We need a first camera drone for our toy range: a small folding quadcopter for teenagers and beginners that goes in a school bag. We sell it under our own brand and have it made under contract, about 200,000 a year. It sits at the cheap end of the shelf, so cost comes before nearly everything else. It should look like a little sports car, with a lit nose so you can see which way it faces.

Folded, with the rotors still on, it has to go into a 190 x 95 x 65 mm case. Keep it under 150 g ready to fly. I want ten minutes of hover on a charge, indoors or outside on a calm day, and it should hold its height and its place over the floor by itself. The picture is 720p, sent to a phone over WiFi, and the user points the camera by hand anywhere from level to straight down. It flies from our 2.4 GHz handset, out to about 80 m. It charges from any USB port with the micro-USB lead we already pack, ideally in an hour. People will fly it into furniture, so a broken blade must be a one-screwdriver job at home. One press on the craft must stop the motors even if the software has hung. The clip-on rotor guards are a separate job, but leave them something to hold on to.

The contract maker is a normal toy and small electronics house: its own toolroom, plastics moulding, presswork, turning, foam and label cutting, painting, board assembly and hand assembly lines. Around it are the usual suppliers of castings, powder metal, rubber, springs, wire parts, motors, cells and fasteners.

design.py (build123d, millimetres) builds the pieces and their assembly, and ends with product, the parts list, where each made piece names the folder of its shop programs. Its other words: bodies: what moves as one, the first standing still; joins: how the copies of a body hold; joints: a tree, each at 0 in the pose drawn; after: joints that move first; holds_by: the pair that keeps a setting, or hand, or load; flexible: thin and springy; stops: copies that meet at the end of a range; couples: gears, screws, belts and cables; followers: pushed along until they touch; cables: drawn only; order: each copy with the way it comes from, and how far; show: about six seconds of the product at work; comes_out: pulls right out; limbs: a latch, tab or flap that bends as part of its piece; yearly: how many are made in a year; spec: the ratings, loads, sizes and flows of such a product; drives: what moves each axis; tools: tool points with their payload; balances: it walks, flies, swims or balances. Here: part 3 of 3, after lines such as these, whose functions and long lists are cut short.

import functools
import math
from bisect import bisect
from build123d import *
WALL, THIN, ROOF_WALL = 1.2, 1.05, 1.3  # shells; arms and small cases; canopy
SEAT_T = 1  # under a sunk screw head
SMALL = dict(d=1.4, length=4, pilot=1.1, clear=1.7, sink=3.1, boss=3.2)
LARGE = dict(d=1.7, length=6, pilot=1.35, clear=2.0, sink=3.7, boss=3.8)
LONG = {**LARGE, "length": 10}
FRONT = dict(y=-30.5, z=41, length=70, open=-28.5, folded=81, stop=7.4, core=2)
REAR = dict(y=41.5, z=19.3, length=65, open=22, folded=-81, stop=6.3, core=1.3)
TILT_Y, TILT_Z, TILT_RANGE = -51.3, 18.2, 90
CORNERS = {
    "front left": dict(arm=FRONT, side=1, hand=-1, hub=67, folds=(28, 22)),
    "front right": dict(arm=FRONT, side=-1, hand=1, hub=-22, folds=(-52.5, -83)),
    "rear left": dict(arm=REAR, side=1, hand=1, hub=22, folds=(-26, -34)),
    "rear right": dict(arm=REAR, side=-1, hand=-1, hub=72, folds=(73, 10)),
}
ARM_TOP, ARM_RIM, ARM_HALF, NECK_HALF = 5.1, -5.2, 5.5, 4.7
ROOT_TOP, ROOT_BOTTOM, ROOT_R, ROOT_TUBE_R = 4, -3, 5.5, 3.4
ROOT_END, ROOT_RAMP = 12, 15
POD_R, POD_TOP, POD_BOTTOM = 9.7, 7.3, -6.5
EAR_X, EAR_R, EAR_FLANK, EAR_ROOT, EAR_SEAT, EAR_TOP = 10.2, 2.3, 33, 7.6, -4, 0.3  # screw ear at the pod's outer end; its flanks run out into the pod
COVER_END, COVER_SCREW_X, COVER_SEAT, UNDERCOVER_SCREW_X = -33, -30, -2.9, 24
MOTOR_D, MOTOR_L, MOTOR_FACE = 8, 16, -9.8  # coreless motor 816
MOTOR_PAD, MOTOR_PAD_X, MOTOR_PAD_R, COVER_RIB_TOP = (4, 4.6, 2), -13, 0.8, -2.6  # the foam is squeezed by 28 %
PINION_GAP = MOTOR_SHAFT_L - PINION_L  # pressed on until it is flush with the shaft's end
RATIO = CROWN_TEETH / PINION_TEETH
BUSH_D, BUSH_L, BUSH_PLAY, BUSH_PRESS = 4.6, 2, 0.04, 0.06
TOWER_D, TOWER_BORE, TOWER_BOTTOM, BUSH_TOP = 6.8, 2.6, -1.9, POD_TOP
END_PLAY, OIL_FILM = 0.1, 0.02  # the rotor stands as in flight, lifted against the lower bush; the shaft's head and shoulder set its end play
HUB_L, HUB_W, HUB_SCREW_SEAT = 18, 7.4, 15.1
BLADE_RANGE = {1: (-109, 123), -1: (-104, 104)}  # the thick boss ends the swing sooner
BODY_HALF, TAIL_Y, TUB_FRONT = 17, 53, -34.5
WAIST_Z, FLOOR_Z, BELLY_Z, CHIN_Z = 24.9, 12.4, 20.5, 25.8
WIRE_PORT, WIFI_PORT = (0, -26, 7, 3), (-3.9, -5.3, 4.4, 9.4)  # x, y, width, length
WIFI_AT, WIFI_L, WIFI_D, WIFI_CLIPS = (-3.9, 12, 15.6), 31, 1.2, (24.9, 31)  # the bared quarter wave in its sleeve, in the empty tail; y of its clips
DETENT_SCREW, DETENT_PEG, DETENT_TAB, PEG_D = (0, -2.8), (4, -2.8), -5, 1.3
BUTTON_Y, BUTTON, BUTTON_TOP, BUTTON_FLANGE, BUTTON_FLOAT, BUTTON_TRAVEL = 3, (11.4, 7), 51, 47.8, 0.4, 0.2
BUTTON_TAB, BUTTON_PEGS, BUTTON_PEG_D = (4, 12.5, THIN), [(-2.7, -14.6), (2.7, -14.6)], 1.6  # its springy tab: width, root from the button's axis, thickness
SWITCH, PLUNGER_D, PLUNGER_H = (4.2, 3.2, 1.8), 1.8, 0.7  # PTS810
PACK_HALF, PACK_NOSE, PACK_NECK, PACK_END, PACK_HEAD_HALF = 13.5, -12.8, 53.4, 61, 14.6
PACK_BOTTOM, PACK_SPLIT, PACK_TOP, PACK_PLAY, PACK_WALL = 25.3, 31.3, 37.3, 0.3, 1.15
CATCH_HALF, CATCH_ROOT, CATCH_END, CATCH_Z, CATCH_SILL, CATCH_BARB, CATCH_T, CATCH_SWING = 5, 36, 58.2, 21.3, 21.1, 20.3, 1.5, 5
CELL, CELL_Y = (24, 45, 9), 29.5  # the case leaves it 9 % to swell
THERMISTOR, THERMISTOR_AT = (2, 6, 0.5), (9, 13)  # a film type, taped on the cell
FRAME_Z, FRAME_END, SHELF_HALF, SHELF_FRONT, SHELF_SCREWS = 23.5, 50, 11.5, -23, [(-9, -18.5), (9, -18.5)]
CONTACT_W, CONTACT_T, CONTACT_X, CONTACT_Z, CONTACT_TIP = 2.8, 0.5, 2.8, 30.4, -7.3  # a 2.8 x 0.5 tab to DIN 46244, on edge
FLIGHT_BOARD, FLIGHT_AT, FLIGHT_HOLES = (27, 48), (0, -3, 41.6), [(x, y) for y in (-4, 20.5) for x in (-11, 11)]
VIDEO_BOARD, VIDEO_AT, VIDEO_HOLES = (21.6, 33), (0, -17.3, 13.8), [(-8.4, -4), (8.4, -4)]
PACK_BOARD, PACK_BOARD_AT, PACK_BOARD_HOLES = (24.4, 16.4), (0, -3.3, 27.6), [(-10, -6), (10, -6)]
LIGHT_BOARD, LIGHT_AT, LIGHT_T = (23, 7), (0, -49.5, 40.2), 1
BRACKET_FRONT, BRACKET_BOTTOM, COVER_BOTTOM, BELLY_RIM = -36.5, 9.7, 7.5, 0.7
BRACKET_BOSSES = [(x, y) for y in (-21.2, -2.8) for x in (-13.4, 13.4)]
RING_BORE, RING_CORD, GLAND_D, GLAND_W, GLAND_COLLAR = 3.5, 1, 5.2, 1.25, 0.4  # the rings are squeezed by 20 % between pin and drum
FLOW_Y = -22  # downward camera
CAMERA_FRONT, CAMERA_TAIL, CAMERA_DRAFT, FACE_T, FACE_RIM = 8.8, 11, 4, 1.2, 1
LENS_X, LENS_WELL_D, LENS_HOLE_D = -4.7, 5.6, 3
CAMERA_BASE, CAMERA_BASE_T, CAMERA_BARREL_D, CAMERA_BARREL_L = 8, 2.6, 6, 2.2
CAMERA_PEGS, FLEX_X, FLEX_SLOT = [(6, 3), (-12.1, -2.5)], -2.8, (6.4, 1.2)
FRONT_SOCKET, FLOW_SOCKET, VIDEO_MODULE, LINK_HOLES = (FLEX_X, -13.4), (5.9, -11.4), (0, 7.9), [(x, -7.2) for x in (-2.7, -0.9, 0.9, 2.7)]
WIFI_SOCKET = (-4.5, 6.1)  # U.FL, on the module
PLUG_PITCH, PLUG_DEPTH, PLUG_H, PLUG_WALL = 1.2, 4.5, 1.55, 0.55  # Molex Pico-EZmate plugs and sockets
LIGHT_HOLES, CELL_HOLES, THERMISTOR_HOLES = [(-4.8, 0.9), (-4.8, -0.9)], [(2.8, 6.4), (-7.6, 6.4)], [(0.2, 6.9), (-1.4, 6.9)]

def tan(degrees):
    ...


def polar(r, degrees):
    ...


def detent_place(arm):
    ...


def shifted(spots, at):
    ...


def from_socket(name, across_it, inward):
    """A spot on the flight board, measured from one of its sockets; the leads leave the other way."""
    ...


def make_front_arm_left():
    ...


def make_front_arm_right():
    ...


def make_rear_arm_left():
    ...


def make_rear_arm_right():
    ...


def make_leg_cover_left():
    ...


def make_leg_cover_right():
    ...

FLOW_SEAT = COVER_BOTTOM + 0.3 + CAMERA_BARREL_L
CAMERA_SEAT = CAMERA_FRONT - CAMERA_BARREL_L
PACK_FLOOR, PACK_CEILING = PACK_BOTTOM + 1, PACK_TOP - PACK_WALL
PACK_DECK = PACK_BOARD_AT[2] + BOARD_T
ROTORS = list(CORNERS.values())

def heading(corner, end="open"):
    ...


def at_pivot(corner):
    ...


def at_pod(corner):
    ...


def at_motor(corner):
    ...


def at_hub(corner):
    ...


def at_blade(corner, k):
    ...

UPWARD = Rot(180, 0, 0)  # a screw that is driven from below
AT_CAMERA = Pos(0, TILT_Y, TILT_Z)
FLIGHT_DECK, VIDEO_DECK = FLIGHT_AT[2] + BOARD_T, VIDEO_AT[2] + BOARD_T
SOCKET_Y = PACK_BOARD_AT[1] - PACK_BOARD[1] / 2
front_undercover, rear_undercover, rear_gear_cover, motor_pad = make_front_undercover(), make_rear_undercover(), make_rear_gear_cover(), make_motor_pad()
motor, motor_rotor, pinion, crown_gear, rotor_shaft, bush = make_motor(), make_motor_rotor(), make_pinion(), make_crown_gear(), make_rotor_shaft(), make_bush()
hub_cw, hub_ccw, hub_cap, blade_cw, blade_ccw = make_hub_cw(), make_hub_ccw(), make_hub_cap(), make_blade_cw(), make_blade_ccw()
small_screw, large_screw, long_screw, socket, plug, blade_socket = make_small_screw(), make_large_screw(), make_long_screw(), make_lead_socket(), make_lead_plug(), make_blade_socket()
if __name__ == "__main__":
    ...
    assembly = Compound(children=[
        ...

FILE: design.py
        *[Pos(side * CONTACT_X, SOCKET_Y, PACK_DECK) * blade_socket for side in (1, -1)],  # Blade socket
        at_pivot(ROTORS[0]) * make_front_arm_left(),  # Front arm left-1
        at_pivot(ROTORS[1]) * make_front_arm_right(),  # Front arm right-1
        at_pivot(ROTORS[2]) * make_rear_arm_left(),  # Rear arm left-1
        at_pivot(ROTORS[3]) * make_rear_arm_right(),  # Rear arm right-1
        *[at_pivot(c) * front_undercover for c in ROTORS[:2]],  # Front undercover
        *[at_pivot(c) * rear_undercover for c in ROTORS[2:]],  # Rear undercover
        at_pod(ROTORS[0]) * make_leg_cover_left(),  # Gear cover with leg left-1
        at_pod(ROTORS[1]) * make_leg_cover_right(),  # Gear cover with leg right-1
        *[at_pod(c) * rear_gear_cover for c in ROTORS[2:]],  # Rear gear cover
        *[at_pod(c) * Pos(MOTOR_PAD_X, 0, POD_BOTTOM + THIN) * motor_pad for c in ROTORS],  # Motor pad
        *[at_motor(c) * motor for c in ROTORS],  # Motor
        *[at_motor(c) * motor_rotor for c in ROTORS],  # Motor armature
        *[at_motor(c) * Pos(0, 0, PINION_GAP) * pinion for c in ROTORS],  # Pinion
        *[at_pod(c) * crown_gear for c in ROTORS],  # Crown gear
        *[at_pod(c) * rotor_shaft for c in ROTORS],  # Rotor shaft
        *[at_pod(c) * Pos(0, 0, z) * bush for c in ROTORS for z in (TOWER_BOTTOM, BUSH_TOP - BUSH_L)],  # Bush
        *[at_hub(c) * hub_cw for c in ROTORS if c["hand"] < 0],  # Propeller hub CW
        *[at_hub(c) * hub_ccw for c in ROTORS if c["hand"] > 0],  # Propeller hub CCW
        *[at_hub(c) * hub_cap for c in ROTORS],  # Hub cap
        *[at_blade(c, k) * blade_cw for c in ROTORS if c["hand"] < 0 for k in (0, 1)],  # Propeller blade CW
        *[at_blade(c, k) * blade_ccw for c in ROTORS if c["hand"] > 0 for k in (0, 1)],  # Propeller blade CCW
        *[at_hub(c) * Pos(0, 0, HUB_SCREW_SEAT) * small_screw for c in ROTORS],  # Hub screw
        *[at_pod(c) * Pos(x, 0, z) * UPWARD * small_screw for c in ROTORS for x, z in ((EAR_X, ARM_RIM), (COVER_SCREW_X, COVER_SEAT - SEAT_T))],  # Gear cover screw
        *[at_pivot(c) * Pos(UNDERCOVER_SCREW_X, 0, COVER_SEAT - SEAT_T) * UPWARD * small_screw for c in ROTORS],  # Undercover screw
        *[at_pivot(c) * Pos(0, 0, ROOT_BOTTOM - END_PLAY - 0.7) * UPWARD * long_screw for c in ROTORS],  # Pivot screw
        *[Pos(*detent_place(spec)) * Pos(*DETENT_SCREW, WALL) * small_screw for spec in (FRONT, REAR)],  # Detent screw
        *[Pos(*spot, FRAME_Z + WALL) * small_screw for spot in SHELF_SCREWS],  # Frame screw
        *[Pos(*spot, FLIGHT_DECK) * small_screw for spot in shifted(FLIGHT_HOLES, FLIGHT_AT)],  # Flight board screw
        *[Pos(*spot, VIDEO_DECK) * small_screw for spot in shifted(VIDEO_HOLES, VIDEO_AT)],  # Video board screw
        *[Pos(*spot, BELLY_Z + WALL) * large_screw for spot in BRACKET_BOSSES],  # Bracket screw
        *[Pos(*spot, BRACKET_BOTTOM - SEAT_T) * UPWARD * small_screw for spot in BRACKET_BOSSES],  # Belly screw
    ])


# ---------------------------------------------------------------- product
UP, DOWN = [0, 0, 1], [0, 0, -1]
BLACK = "#1b1c1f plastic"


def xyz(place, point=(0, 0, 0)):
    return [round(v, 3) for v in (place * Pos(*point)).position]


def copies(name, *numbers):
    return [f"{name}-{n}" for n in numbers]


def moulded(folder, material="ABS", finish=BLACK, **more):
    return {"folder": folder, "material": material, "finish": finish, **more}


def put(names, way, travel, **more):
    return {"put": [names] if isinstance(names, str) else names, "from": way, "travel": travel, **more}


def straight(name):
    """Joint values that straighten a propeller and turn it so that it lies fore and aft once its arm is folded."""
    c = CORNERS[name]
    along = heading(c) - heading(c, "folded") + 90
    turn = (along - c["hub"] + 90) % 180 - 90
    return {f"{name} rotor": round(c["hand"] * turn, 1), **{f"{name} blade {k + 1}": -fold for k, fold in enumerate(c["folds"])}}


def fold_range(name):
    return abs(CORNERS[name]["arm"]["folded"] - CORNERS[name]["arm"]["open"])

bodies, joints, joins, couples, drives, stops, arm_groups = {"frame": []}, [], [], [], [], [], []
for i, (name, c) in enumerate(CORNERS.items(), 1):
    front, pair = c["arm"] is FRONT, (2 * i - 1, 2 * i)
    n = i if front else i - 2
    end, flank = name.capitalize().split()
    the_arm, the_undercover = f"{end} arm {flank}-1", f"{end} undercover-{n}"
    the_cover = f"Gear cover with leg {flank}-1" if front else f"Rear gear cover-{n}"
    kind = "CCW" if c["hand"] > 0 else "CW"
    blades, the_hub = copies(f"Propeller blade {kind}", *((1, 2) if front else (3, 4))), f"Propeller hub {kind}-{1 if front else 2}"
    motor_can, armature, the_pinion, gear, shaft, cap = (f"{piece}-{i}" for piece in ("Motor", "Motor armature", "Pinion", "Crown gear", "Rotor shaft", "Hub cap"))
    spring, foam = f"Detent spring-{1 if front else 2}", f"Motor pad-{i}"
    bushes, outward = copies("Bush", *pair), [round(v, 5) for v in (*polar(1, heading(c)), 0)]
    bodies[f"{name} arm"] = [the_arm, the_undercover, the_cover, foam, motor_can, *bushes, *copies("Gear cover screw", *pair), f"Undercover screw-{i}"]
    bodies[f"{name} motor"] = [armature, the_pinion]
    bodies[f"{name} rotor"] = [gear, shaft, the_hub, cap, f"Hub screw-{i}"]
    behind = name.replace("front", "rear")  # the rear arm folds first, out of the leg's way
    after = {**straight(behind), f"{behind} fold": fold_range(behind), **straight(name)} if front else straight(name)
    joints += [
        {"name": f"{name} fold", "type": "hinge", "on": "frame", "moves": f"{name} arm", "at": xyz(at_pivot(c)), "axis": UP if front == (c["side"] > 0) else DOWN,
         "range": [0, fold_range(name)], "after": after, "holds_by": [spring, the_arm], "lifted": True},  # between its two notches the root bends the spring's leg aside by 1.05
        {"name": f"{name} rotor", "type": "hinge", "on": f"{name} arm", "moves": f"{name} rotor", "at": xyz(at_pod(c)), "axis": [0, 0, c["hand"]]},
        {"name": f"{name} motor", "type": "hinge", "on": f"{name} arm", "moves": f"{name} motor", "at": xyz(at_motor(c)), "axis": outward}]
    for k, fold in enumerate(c["folds"]):
        bodies[f"{name} blade {k + 1}"] = [blades[k]]
        joints.append({"name": f"{name} blade {k + 1}", "type": "hinge", "on": f"{name} rotor", "moves": f"{name} blade {k + 1}", "at": xyz(at_blade(c, k)), "axis": UP,
                       "range": sorted(c["hand"] * end - fold for end in BLADE_RANGE[c["hand"]]), "after": {f"{name} blade {2 - k}": -c["folds"][1 - k]}, "holds_by": "load"})
    stops += [{"joint": f"{name} fold", "at": at, "between": [the_arm, "Lower shell-1"]} for at in (0, fold_range(name))]
    joins += [[the_pinion, armature, "press"], [gear, shaft, "press"], [the_hub, shaft, "press"], *([b, the_arm, "press"] for b in bushes), [foam, the_cover, "glue"]]  # the pad sticks by its adhesive back
    couples.append({"follows": f"{name} motor", "drive": f"{name} rotor", "ratio": -c["hand"] * RATIO, "between": [the_pinion, gear]})
    # 0.54 mN m per ampere over the 0.12 A of idling; 1.5 A lasting and 2.2 A at the peak, through 4.8 : 1 at 85 %. Hover asks 2.6 mN m and 1.3 A at 7900 rpm.
    drives.append({"joint": f"{name} rotor", "by": [motor_can, armature], "rated": 0.003, "peak": 0.0045, "speed": 59400, "brake": False})
    arm_groups += [
        {"group": f"{name} motor unit", "steps": [{"put": [motor_can, armature]}, put(the_pinion, outward, 6)]},
        {"group": f"{name} cover", "steps": [{"put": [the_cover]}, put(foam, UP, 5)]},
        {"group": f"{name} arm unit", "steps": [
            {"put": [the_arm]}, put(bushes[0], DOWN, 8), put(bushes[1], UP, 5), put(f"@{name} motor unit", DOWN, 12), put(shaft, UP, 14), put(gear, DOWN, 6), put(the_hub, UP, 6),
            put(f"@{name} cover", DOWN, 6), put(copies("Gear cover screw", *pair), DOWN, 8), put(the_undercover, DOWN, 6), put(f"Undercover screw-{i}", DOWN, 8),
            put(blades, UP, 6), put(cap, UP, 4), put(f"Hub screw-{i}", UP, 7)]}]

bodies["camera"] = ["Camera pod front-1", "Camera pod rear-1", "Camera face plate-1", "Front camera-1"]
bodies["battery"] = ["Battery tray-1", "Battery lid-1", "Cell-1", "Cell thermistor-1", "Battery board-1", *copies("Blade socket", 1, 2)]
bodies["switch"] = ["Switch plunger-1"]
BUTTON_SWING = round(math.degrees(BUTTON_TRAVEL / BUTTON_TAB[1]), 2)
PACK_TRAVEL = TAIL_Y - PACK_NOSE + 4

# Rails: VBAT, 3.7 V, 4.7 A in hover and 9.5 A at full throttle, from the cell through its protection and the two blade sockets to the contacts on the flight board;
# VSW, 3.7 V 0.9 A, from the power latch; 3.0 V 0.1 A for controller, gyro, barometer and radio; 5 V 0.5 A from USB to the charger, which pauses when the cell's thermistor reads 45 degrees;
# 3.3 V 0.5 A on the video board, from a regulator behind a step-up converter to 3.9 V, which holds it however the cell sags.
# Motors: 2.2 A each at full throttle, on a 5 A low-side transistor with a 2 A diode and a shunt, through a 3 A plug and two leads inside the arm. A blocked one would draw 6 A:
# the controller reads each shunt in every pulse, shortens the pulses to hold 3 A, and stops all four after 0.2 s at that limit.
# Nose light: 50 mA, a low-side transistor and two leads. Video board: four leads for supply and serial link. Cameras: a flat cable each to the top of the video board.
# WiFi aerial: a coaxial lead with a U.FL plug. Cell thermistor: two leads to the battery board. Gyro and barometer lie on the flight board.
# The button switches the latch on, and each press resets the controller, whatever it is doing: its outputs let go, and the gate resistors hold the motors off.
LEAD_D, SUPPLY_D, SENSOR_D, FLAT_T, COAX_D = 0.6, 1.1, 0.4, 0.2, 0.8  # the leads are thin-walled 28, 22 and 32 AWG
RED, BLUE, WHITE, YELLOW, INK = (f"{colour} plastic" for colour in ("red", "blue", "white", "yellow", "black"))
PLUG_Z = FLIGHT_DECK + 0.9


def run(body, corners, radius, place=Location()):
    """Points and directions along straight lengths, whose corners are rounded to radius where there is room."""
    spots = [(place * Pos(*corner)).position for corner in corners]
    ways = [(b - a).normalized() for a, b in zip(spots, spots[1:])]
    reach = [0, *(radius * tan(a.get_angle(b) / 2) for a, b in zip(ways, ways[1:])), 0]
    share = [min(1, (b - a).length / max(p + q, 0.01)) for a, b, p, q in zip(spots, spots[1:], reach, reach[1:])]
    points = [(spots[0], ways[0])]
    for k in range(1, len(ways)):
        back = reach[k] * min(share[k - 1], share[k])
        points += [(spots[k] - ways[k - 1] * back, ways[k - 1]), (spots[k] + ways[k] * back, ways[k])]
    points.append((spots[-1], ways[-1]))
    kept = [point for k, point in enumerate(points) if not k or (point[0] - points[k - 1][0]).length > 0.05]
    return [[body, [round(v, 2) for v in spot], [round(v, 3) for v in way]] for spot, way in kept]


def cable(d, finish, *runs):
    return {"d": d, "finish": finish, "through": [point for points in runs for point in points]}


def plug_end(name, pole, poles=2, out=0):
    """Where a lead enters its plug, or "out" ahead of it."""
    return (*shifted([from_socket(name, (pole - (poles - 1) / 2) * PLUG_PITCH, -PLUG_DEPTH / 2 - out)], FLIGHT_AT)[0], PLUG_Z)


def motor_lead(name, pole):
    """Along the beam, round the pivot tube, out of the root's window, and in a loose loop to the plug."""
    c = CORNERS[name]
    front, side, tail = c["arm"] is FRONT, c["side"], c["arm"]["length"] + MOTOR_FACE - MOTOR_L
    hand, lane = side if front else -side, (pole - 0.5) * side  # lane: 0.5 for the lead that lies above in the arm
    z = -0.9 + 0.8 * lane
    inside = [(tail, 2.3, 1.6 * lane), (tail - 2, 2.3, 1.6 * lane), (tail - 5, 2.9, 1.2 * lane), (ROOT_RAMP + 3, 2.9, 1.2 * lane), (8, 2, z), (4.1, 2, z), (*polar(4.24, 81), z), (*polar(4.24, 127), z), (-5.4, -1.55, z)]
    if front:
        x = plug_end(name, pole)[0]
        loop = [(x, -36.2, 38.3), (x, -40, 38.3), (x, -40, PLUG_Z), plug_end(name, pole)]
    else:
        x, top, floor, belly, y = side * (9.8 + 0.9 * lane), REAR["z"] - 0.4, FLOOR_Z + WALL + 0.6, BELLY_Z + WALL + 0.7, -15.8 + 0.9 * lane
        loop = [(x, 47.4, top), (x, 50.6, top), (x, 50.6, floor), (x, 14, floor), (x, 6, belly + 0.4), (x, -6, belly), (side * 14.6, y, belly), (side * 14.6, y, 38.5),
                plug_end(name, pole, out=2.5), plug_end(name, pole)]
    colour = ((RED, BLUE) if c["hand"] < 0 else (WHITE, INK))[pole]
    return cable(LEAD_D, colour, run(f"{name} arm", [(x, hand * y, z) for x, y, z in inside], 4, at_pivot(c)), run("frame", loop, 3))


def light_lead(pole):
    (x, z), start = LIGHT_HOLES[pole], plug_end("light", 2 * pole, 3)
    z += LIGHT_AT[2]
    return cable(LEAD_D, (RED, INK)[pole], run("frame", [start, (start[0], -31 - pole, PLUG_Z), (x, -39, z - 0.3), (x, -47, z - 0.3), (x, LIGHT_AT[1], z)], 4))


def video_lead(pole):
    (x, y), end = shifted(LINK_HOLES, VIDEO_AT)[pole], plug_end("video", pole, 4)
    corners = [(x, y, VIDEO_DECK), (x, y, VIDEO_DECK + 1.8), (x, WIRE_PORT[1], BELLY_Z - 0.5), (x, WIRE_PORT[1], FRAME_Z), (end[0], -29.5, CONTACT_Z), (end[0], -29.5, PLUG_Z), end]
    return cable(LEAD_D, (RED, INK, YELLOW, WHITE)[pole], run("frame", corners, 3))


def cell_lead(pole):
    (x, y), z = shifted(CELL_HOLES, PACK_BOARD_AT)[pole], PACK_DECK + 3.9
    return cable(SUPPLY_D, (RED, INK)[pole], run("battery", [(x, CELL_Y - CELL[1] / 2, z), (x, y, z), (x, y, PACK_DECK)], 4))


def thermistor_lead(pole):
    (x, y), z = shifted(THERMISTOR_HOLES, PACK_BOARD_AT)[pole], PACK_FLOOR + CELL[2] + THERMISTOR[2] / 2
    start, turn = THERMISTOR_AT[0] + 0.5 * pole - 0.25, y + 1 - pole
    return cable(SENSOR_D, YELLOW, run("battery", [(start, THERMISTOR_AT[1] - THERMISTOR[1] / 2, z), (start, turn, z), (x, turn, z), (x, y, PACK_DECK)], 2))


FRONT_MOUTH, FLOW_MOUTH, SENSOR_BACK = 1.8, 4.4, CAMERA_BASE_T - CAMERA_SEAT  # ahead of the flat cables' sockets; y from the tilt axis, ahead of it
FLOW_TURN, WIFI_PLUG = VIDEO_AT[1] - VIDEO_BOARD[1] / 2 - 0.8, shifted(shifted([WIFI_SOCKET], VIDEO_MODULE), VIDEO_AT)[0]
cables = [
    *(motor_lead(name, pole) for name in CORNERS for pole in (0, 1)),
    *(lead(pole) for lead in (cell_lead, thermistor_lead, light_lead) for pole in (0, 1)),
    *(video_lead(pole) for pole in range(4)),
    cable(FLAT_T, INK, run("camera", [(LENS_X, SENSOR_BACK, -2), (LENS_X, -1, -2), (FLEX_X, 6, -2), (FLEX_X, CAMERA_TAIL + 0.3, -2)], 4, AT_CAMERA),
          run("frame", [(FLEX_X, y, z) for y, z in ((-38.2, 27.5), (-38.2, 29.5), (-35.6, 29.5), (-35.6, VIDEO_DECK + 0.5), (VIDEO_AT[1] + FRONT_SOCKET[1] - FRONT_MOUTH, VIDEO_DECK + 0.5))], 1.3)),
    # round the board's front edge, so that it is plugged in from above once the board is screwed down
    cable(FLAT_T, INK, run("frame", [(0, FLOW_Y - CAMERA_BASE / 2, FLOW_SEAT + 2.2), (0, FLOW_Y - 6, FLOW_SEAT + 2.2), (FLOW_SOCKET[0], FLOW_TURN + 2.6, FLOW_SEAT + 2.2), (FLOW_SOCKET[0], FLOW_TURN, FLOW_SEAT + 2.2),
                                     (FLOW_SOCKET[0], FLOW_TURN, VIDEO_DECK + 1), (FLOW_SOCKET[0], VIDEO_AT[1] + FLOW_SOCKET[1] - FLOW_MOUTH, VIDEO_DECK + 1)], 1.3)),
    # the plug is pressed on through the port in the lower shell
    cable(COAX_D, "grey plastic", run("frame", [(*WIFI_PLUG, VIDEO_DECK + 2.9), (WIFI_PLUG[0], -8.4, VIDEO_DECK + 2.9), (WIFI_AT[0], -8.4, BELLY_Z + 2.2), (WIFI_AT[0], 3.6, BELLY_Z + 2.2),
                                                (WIFI_AT[0], WIFI_AT[1] - 3, WIFI_AT[2]), WIFI_AT], 2.6)),
]

SCREW_S, SCREW_L, SCREW_LONG = ({"bought": f"TAPPING {s['d']}x{s['length']}", "finish": "blackened steel"} for s in (SMALL, LARGE, LONG))
MOTOR = "coreless brushed DC motor 816, 3.7 V 8 W, 65000 rpm"
TACT_SWITCH = "tactile switch 4.2 x 3.2, 12 V 50 mA, 1.6 N spring return"
CONNECTORS = [*copies("Lead socket", 1, 2, 3, 4), *copies("Lead plug", 1, 2, 3, 4), "Light socket-1", "Light plug-1", "Video socket-1", "Video plug-1"]
ALL_STRAIGHT = {joint: value for name in CORNERS for joint, value in straight(name).items()}

product = {
    "name": "V88 folding camera quadcopter drone",
    "yearly": 200000,
    "pieces": {
        "Lower shell": moulded("lower_shell"),
        "Middle frame": moulded("middle_frame"),
        "Canopy": moulded("canopy"),
        "Headlamp left": moulded("headlamp_left", "PC", "#aab0bd plastic"),
        "Headlamp right": moulded("headlamp_right", "PC", "#aab0bd plastic"),
        "Nose lens": moulded("nose_lens", "PC", "#aab0bd plastic"),
        "Power button": moulded("power_button"),
        "Detent spring": moulded("detent_spring", "acetal (POM)", "black plastic", flexible=True),
        "Battery contact": {"folder": "battery_contact", "material": "brass C260", "finish": "nickel"},
        "Flight board": {"folder": "flight_board", "material": "FR4", "finish": "green plastic"},
        "Video board": {"folder": "video_board", "material": "FR4", "finish": "green plastic"},
        "Light board": {"folder": "light_board", "material": "FR4", "finish": "white plastic"},
        "Battery board": {"folder": "battery_board", "material": "FR4", "finish": "green plastic"},
        "Sensor foam": {"folder": "sensor_foam", "material": "foam", "finish": "black foam"},
        "Camera bracket": moulded("camera_bracket"),
        "Belly cover": moulded("belly_cover"),
        "Cheek cap": moulded("cheek_cap"),
        "Camera pod front": moulded("pod_front"),
        "Camera pod rear": moulded("pod_rear"),
        "Camera face plate": moulded("face_plate"),
        "Battery tray": moulded("battery_tray"),
        "Battery lid": moulded("battery_lid"),
        "Front arm left": moulded("front_arm_left"),
        "Front arm right": moulded("front_arm_right"),
        "Rear arm left": moulded("rear_arm_left"),
        "Rear arm right": moulded("rear_arm_right"),
        "Front undercover": moulded("front_undercover"),
        "Rear undercover": moulded("rear_undercover"),
        "Gear cover with leg left": moulded("leg_cover_left"),
        "Gear cover with leg right": moulded("leg_cover_right"),
        "Rear gear cover": moulded("rear_gear_cover"),
        "Motor pad": {"folder": "motor_pad", "material": "foam", "finish": "black foam"},
        "Pinion": moulded("pinion", "PA6", "white plastic"),
        "Crown gear": moulded("crown_gear", "acetal (POM)", "white plastic"),
        "Rotor shaft": {"folder": "rotor_shaft", "material": "stainless steel 304", "finish": "stainless steel"},
        "Bush": {"folder": "bush", "material": "sintered bronze", "finish": "bronze"},
        "Propeller hub CW": moulded("hub_cw"),
        "Propeller hub CCW": moulded("hub_ccw"),
        "Hub cap": moulded("hub_cap"),
        "Propeller blade CW": moulded("blade_cw", "PP", "#262628 plastic"),
        "Propeller blade CCW": moulded("blade_ccw", "PP", "#262628 plastic"),
        "Motor": {"bought": MOTOR, "material": "steel", "finish": "nickel", "grams": 3.7},
        "Motor armature": {"bought": MOTOR, "material": "copper", "finish": "copper", "grams": 0.6},
        "Front camera": {"bought": "camera module 8 x 8, 720p wide angle with JPEG encoder and 8-bit parallel port, 3.3 V 0.3 W, on a flat cable", "finish": "black plastic", "grams": 0.8},
        "Flow camera": {"bought": "camera module 8 x 8, VGA optical flow, 3.3 V 0.1 W, on a flat cable", "finish": "black plastic", "grams": 0.6},
        "Cell": {"bought": "lithium polymer pouch cell 902445, 3.7 V 0.85 Ah 20C", "finish": "aluminium", "grams": 20},
        "Cell thermistor": {"bought": "NTC film thermistor 10k, with two leads", "finish": "yellow plastic", "grams": 0.03},
        "Blade socket": {"bought": "board terminal for a 2.8 x 0.5 blade, 10 A", "material": "brass C260", "finish": "nickel", "grams": 0.11, "flexible": True},
        "Power switch": {"bought": TACT_SWITCH, "finish": "stainless steel", "grams": 0.06},
        "Switch plunger": {"bought": TACT_SWITCH, "finish": "black plastic", "grams": 0.01},
        **{f"{use} {half}": {"bought": f"Pico-EZmate wire-to-board connector, {poles} poles at 1.2 mm, 3 A", "finish": finish, "grams": 0.01 * poles}
           for use, poles in (("Lead", 2), ("Light", 3), ("Video", 4)) for half, finish in (("socket", "black plastic"), ("plug", "white plastic"))},
        "Radio aerial": {"bought": "wire aerial 2.4 GHz, 0.5 x 31", "material": "copper", "finish": "copper", "grams": 0.05},
        "WiFi aerial": {"bought": "wire aerial 2.4 GHz, 31 long, on a 0.8 coaxial lead with a U.FL plug", "finish": "grey plastic", "grams": 0.2},
        "Friction ring": {"bought": f"ORING {RING_BORE}x{RING_CORD}", "material": "rubber NBR", "finish": "black rubber"},
        **{f"{use} screw": SCREW_S for use in ("Hub", "Gear cover", "Undercover", "Detent", "Frame", "Flight board", "Video board", "Belly")},
        "Bracket screw": SCREW_L,
        "Pivot screw": SCREW_LONG,
    },
    "bodies": bodies,
    "joins": joins + [
        *([socket, "Flight board-1", "solder"] for socket in CONNECTORS if "socket" in socket),
        ["Power switch-1", "Flight board-1", "solder"], ["Radio aerial-1", "Flight board-1", "solder"], *([socket, "Battery board-1", "solder"] for socket in copies("Blade socket", 1, 2)),
        *([contact, "Flight board-1", "solder"] for contact in copies("Battery contact", 1, 2)), ["Power button-1", "Canopy-1", "glue"], ["WiFi aerial-1", "Lower shell-1", "glue"],
        ["Headlamp left-1", "Canopy-1", "glue"], ["Headlamp right-1", "Canopy-1", "glue"], ["Camera face plate-1", "Camera pod front-1", "glue"],
        ["Front camera-1", "Camera pod front-1", "glue"], ["Flow camera-1", "Belly cover-1", "glue"], ["Battery board-1", "Battery tray-1", "glue"],
        ["Sensor foam-1", "Flight board-1", "glue"], ["Cell-1", "Battery tray-1", "glue"], ["Cell thermistor-1", "Cell-1", "glue"],  # these three stick by adhesive tape
        ["Camera pod rear-1", "Camera pod front-1", "glue"], ["Cheek cap-1", "Camera bracket-1", "glue"], ["Cheek cap-2", "Camera bracket-1", "glue"], ["Battery lid-1", "Battery tray-1", "glue"]],
    "joints": joints + [
        {"name": "camera tilt", "type": "hinge", "on": "frame", "moves": "camera", "at": xyz(AT_CAMERA), "axis": [1, 0, 0], "range": [0, TILT_RANGE], "holds_by": ["Friction ring-1", "Camera pod front-1"]},
        {"name": "battery", "type": "slide", "on": "frame", "moves": "battery", "at": [0, TAIL_Y, PACK_SPLIT], "axis": [0, 1, 0], "range": [0, PACK_TRAVEL], "comes_out": True,
         "after": {"battery catch": CATCH_SWING}, "holds_by": ["Battery tray-1", "Lower shell-1"]},
        {"name": "switch", "type": "slide", "on": "frame", "moves": "switch", "at": [0, BUTTON_Y, FLIGHT_DECK + SWITCH[2]], "axis": DOWN, "range": [0, BUTTON_TRAVEL], "holds_by": ["Power switch-1", "Switch plunger-1"]}],
    "followers": [{"joint": "switch", "between": ["Switch plunger-1", "button"], "toward": -1}],
    "stops": stops + [
        {"joint": "camera tilt", "at": 0, "between": ["Camera pod rear-1", "Camera bracket-1"]}, {"joint": "camera tilt", "at": TILT_RANGE, "between": ["Camera pod front-1", "Camera bracket-1"]},
        {"joint": "battery", "at": 0, "between": ["Battery tray-1", "Middle frame-1"]},
        {"joint": "switch", "at": BUTTON_TRAVEL, "between": ["Switch plunger-1", "Power switch-1"]}],
    "limbs": [{"name": "battery catch", "of": "Battery tray-1", "box": [[-CATCH_HALF - 0.5, CATCH_ROOT + 0.2, CATCH_BARB - 1], [CATCH_HALF + 0.5, CATCH_END + 0.5, CATCH_Z + CATCH_T + 1]],
               "at": [0, CATCH_ROOT, CATCH_Z + CATCH_T / 2], "axis": [1, 0, 0], "range": [0, CATCH_SWING]},
              {"name": "button", "of": "Power button-1", "box": [[-BUTTON[0], 1 - BUTTON_TAB[1], FLIGHT_DECK], [BUTTON[0], BUTTON[1], BUTTON_TOP + 1]],
               "at": [0, -BUTTON_TAB[1], BUTTON_FLANGE - BUTTON_TAB[2] / 2], "axis": [-1, 0, 0], "range": [0, BUTTON_SWING]}],
    "couples": couples,
    "drives": drives,
    "tools": [{"on": "Front camera-1", "at": xyz(AT_CAMERA, (LENS_X, -CAMERA_FRONT, 0)), "payload_kg": 0}],
    "balances": True,
    "cables": cables,
    "order": [
        *arm_groups,
        {"group": "pod", "steps": [{"put": ["Camera pod front-1"]}, put("Front camera-1", [0, 1, 0], 12), put("Camera pod rear-1", [0, 1, 0], 8), put("Camera face plate-1", [0, -1, 0], 4)]},
        *({"group": f"pivot {n}", "steps": [{"put": [f"Cheek cap-{n}"]}, put(f"Friction ring-{n}", [-side, 0, 0], 4)]} for n, side in ((1, 1), (2, -1))),
        {"group": "camera unit", "steps": [{"put": ["Camera bracket-1"]}, put("@pod", [0, -1, 0], 22), put("@pivot 1", [1, 0, 0], 7), put("@pivot 2", [-1, 0, 0], 7)]},
        {"group": "belly", "steps": [{"put": ["Belly cover-1"]}, put("Flow camera-1", UP, 8), put("Video board-1", UP, 5), put(copies("Video board screw", 1, 2), UP, 7)]},
        {"group": "flight unit", "steps": [{"put": ["Flight board-1"]}, put(["Power switch-1", "Switch plunger-1"], UP, 4), put(CONNECTORS, UP, 4), put(["Radio aerial-1", "Sensor foam-1"], UP, 4),
                                           put(copies("Battery contact", 1, 2), DOWN, 4)]},
        {"group": "top", "steps": [{"put": ["Canopy-1"]}, put(["Headlamp left-1", "Headlamp right-1"], UP, 10), put("Power button-1", DOWN, 30)]},
        {"group": "pack board", "steps": [{"put": ["Battery board-1"]}, put(copies("Blade socket", 1, 2), UP, 4)]},
        {"group": "pack", "steps": [{"put": ["Battery tray-1"]}, put("@pack board", UP, 8), put("Cell-1", UP, 8), put("Cell thermistor-1", UP, 4), put("Battery lid-1", UP, 10)]},
        {"put": ["Lower shell-1"]},
        put("@camera unit", DOWN, 30), put(copies("Bracket screw", 1, 2, 3, 4), UP, 30),
        put("@belly", DOWN, 15), put(copies("Belly screw", 1, 2, 3, 4), DOWN, 8), put("WiFi aerial-1", UP, 15),
        *(put(f"@{name} arm unit", UP, 35) for name in reversed(CORNERS)),
        put(copies("Detent spring", 1, 2), UP, 12), put(copies("Detent screw", 1, 2), UP, 12),
        put("Middle frame-1", UP, 30), put(copies("Frame screw", 1, 2), UP, 25),
        put("@flight unit", UP, 24), put(copies("Flight board screw", 1, 2, 3, 4), UP, 8),
        put("Light board-1", UP, 10), put("Nose lens-1", UP, 10),
        put("@top", UP, 35), put(copies("Pivot screw", 1, 2, 3, 4), DOWN, 16),
        put("@pack", [0, 1, 0], PACK_TRAVEL)],
    "show": [
        {"move": ALL_STRAIGHT, "seconds": 0.6},
        {"move": {f"{name} fold": fold_range(name) for name in ("rear left", "rear right")}, "seconds": 0.7},
        {"move": {f"{name} fold": fold_range(name) for name in ("front left", "front right")}, "seconds": 0.7},
        {"move": {"front left fold": 0, "front right fold": 0}, "seconds": 0.7},
        {"move": {"rear left fold": 0, "rear right fold": 0}, "seconds": 0.7},
        {"move": {"button": BUTTON_SWING}, "seconds": 0.2},
        {"move": {"button": 0}, "light": True, "seconds": 0.2},
        {"move": {"camera tilt": TILT_RANGE}, "seconds": 0.5},
        {"move": {"camera tilt": 20}, "seconds": 0.4},
        {"move": {f"{name} rotor": 1800 for name in CORNERS}, "seconds": 2.5, "steady": True}],
    "spec": {"grams": 132, "volts": 3.7, "watts": 17, "run_hours": 0.17},
}
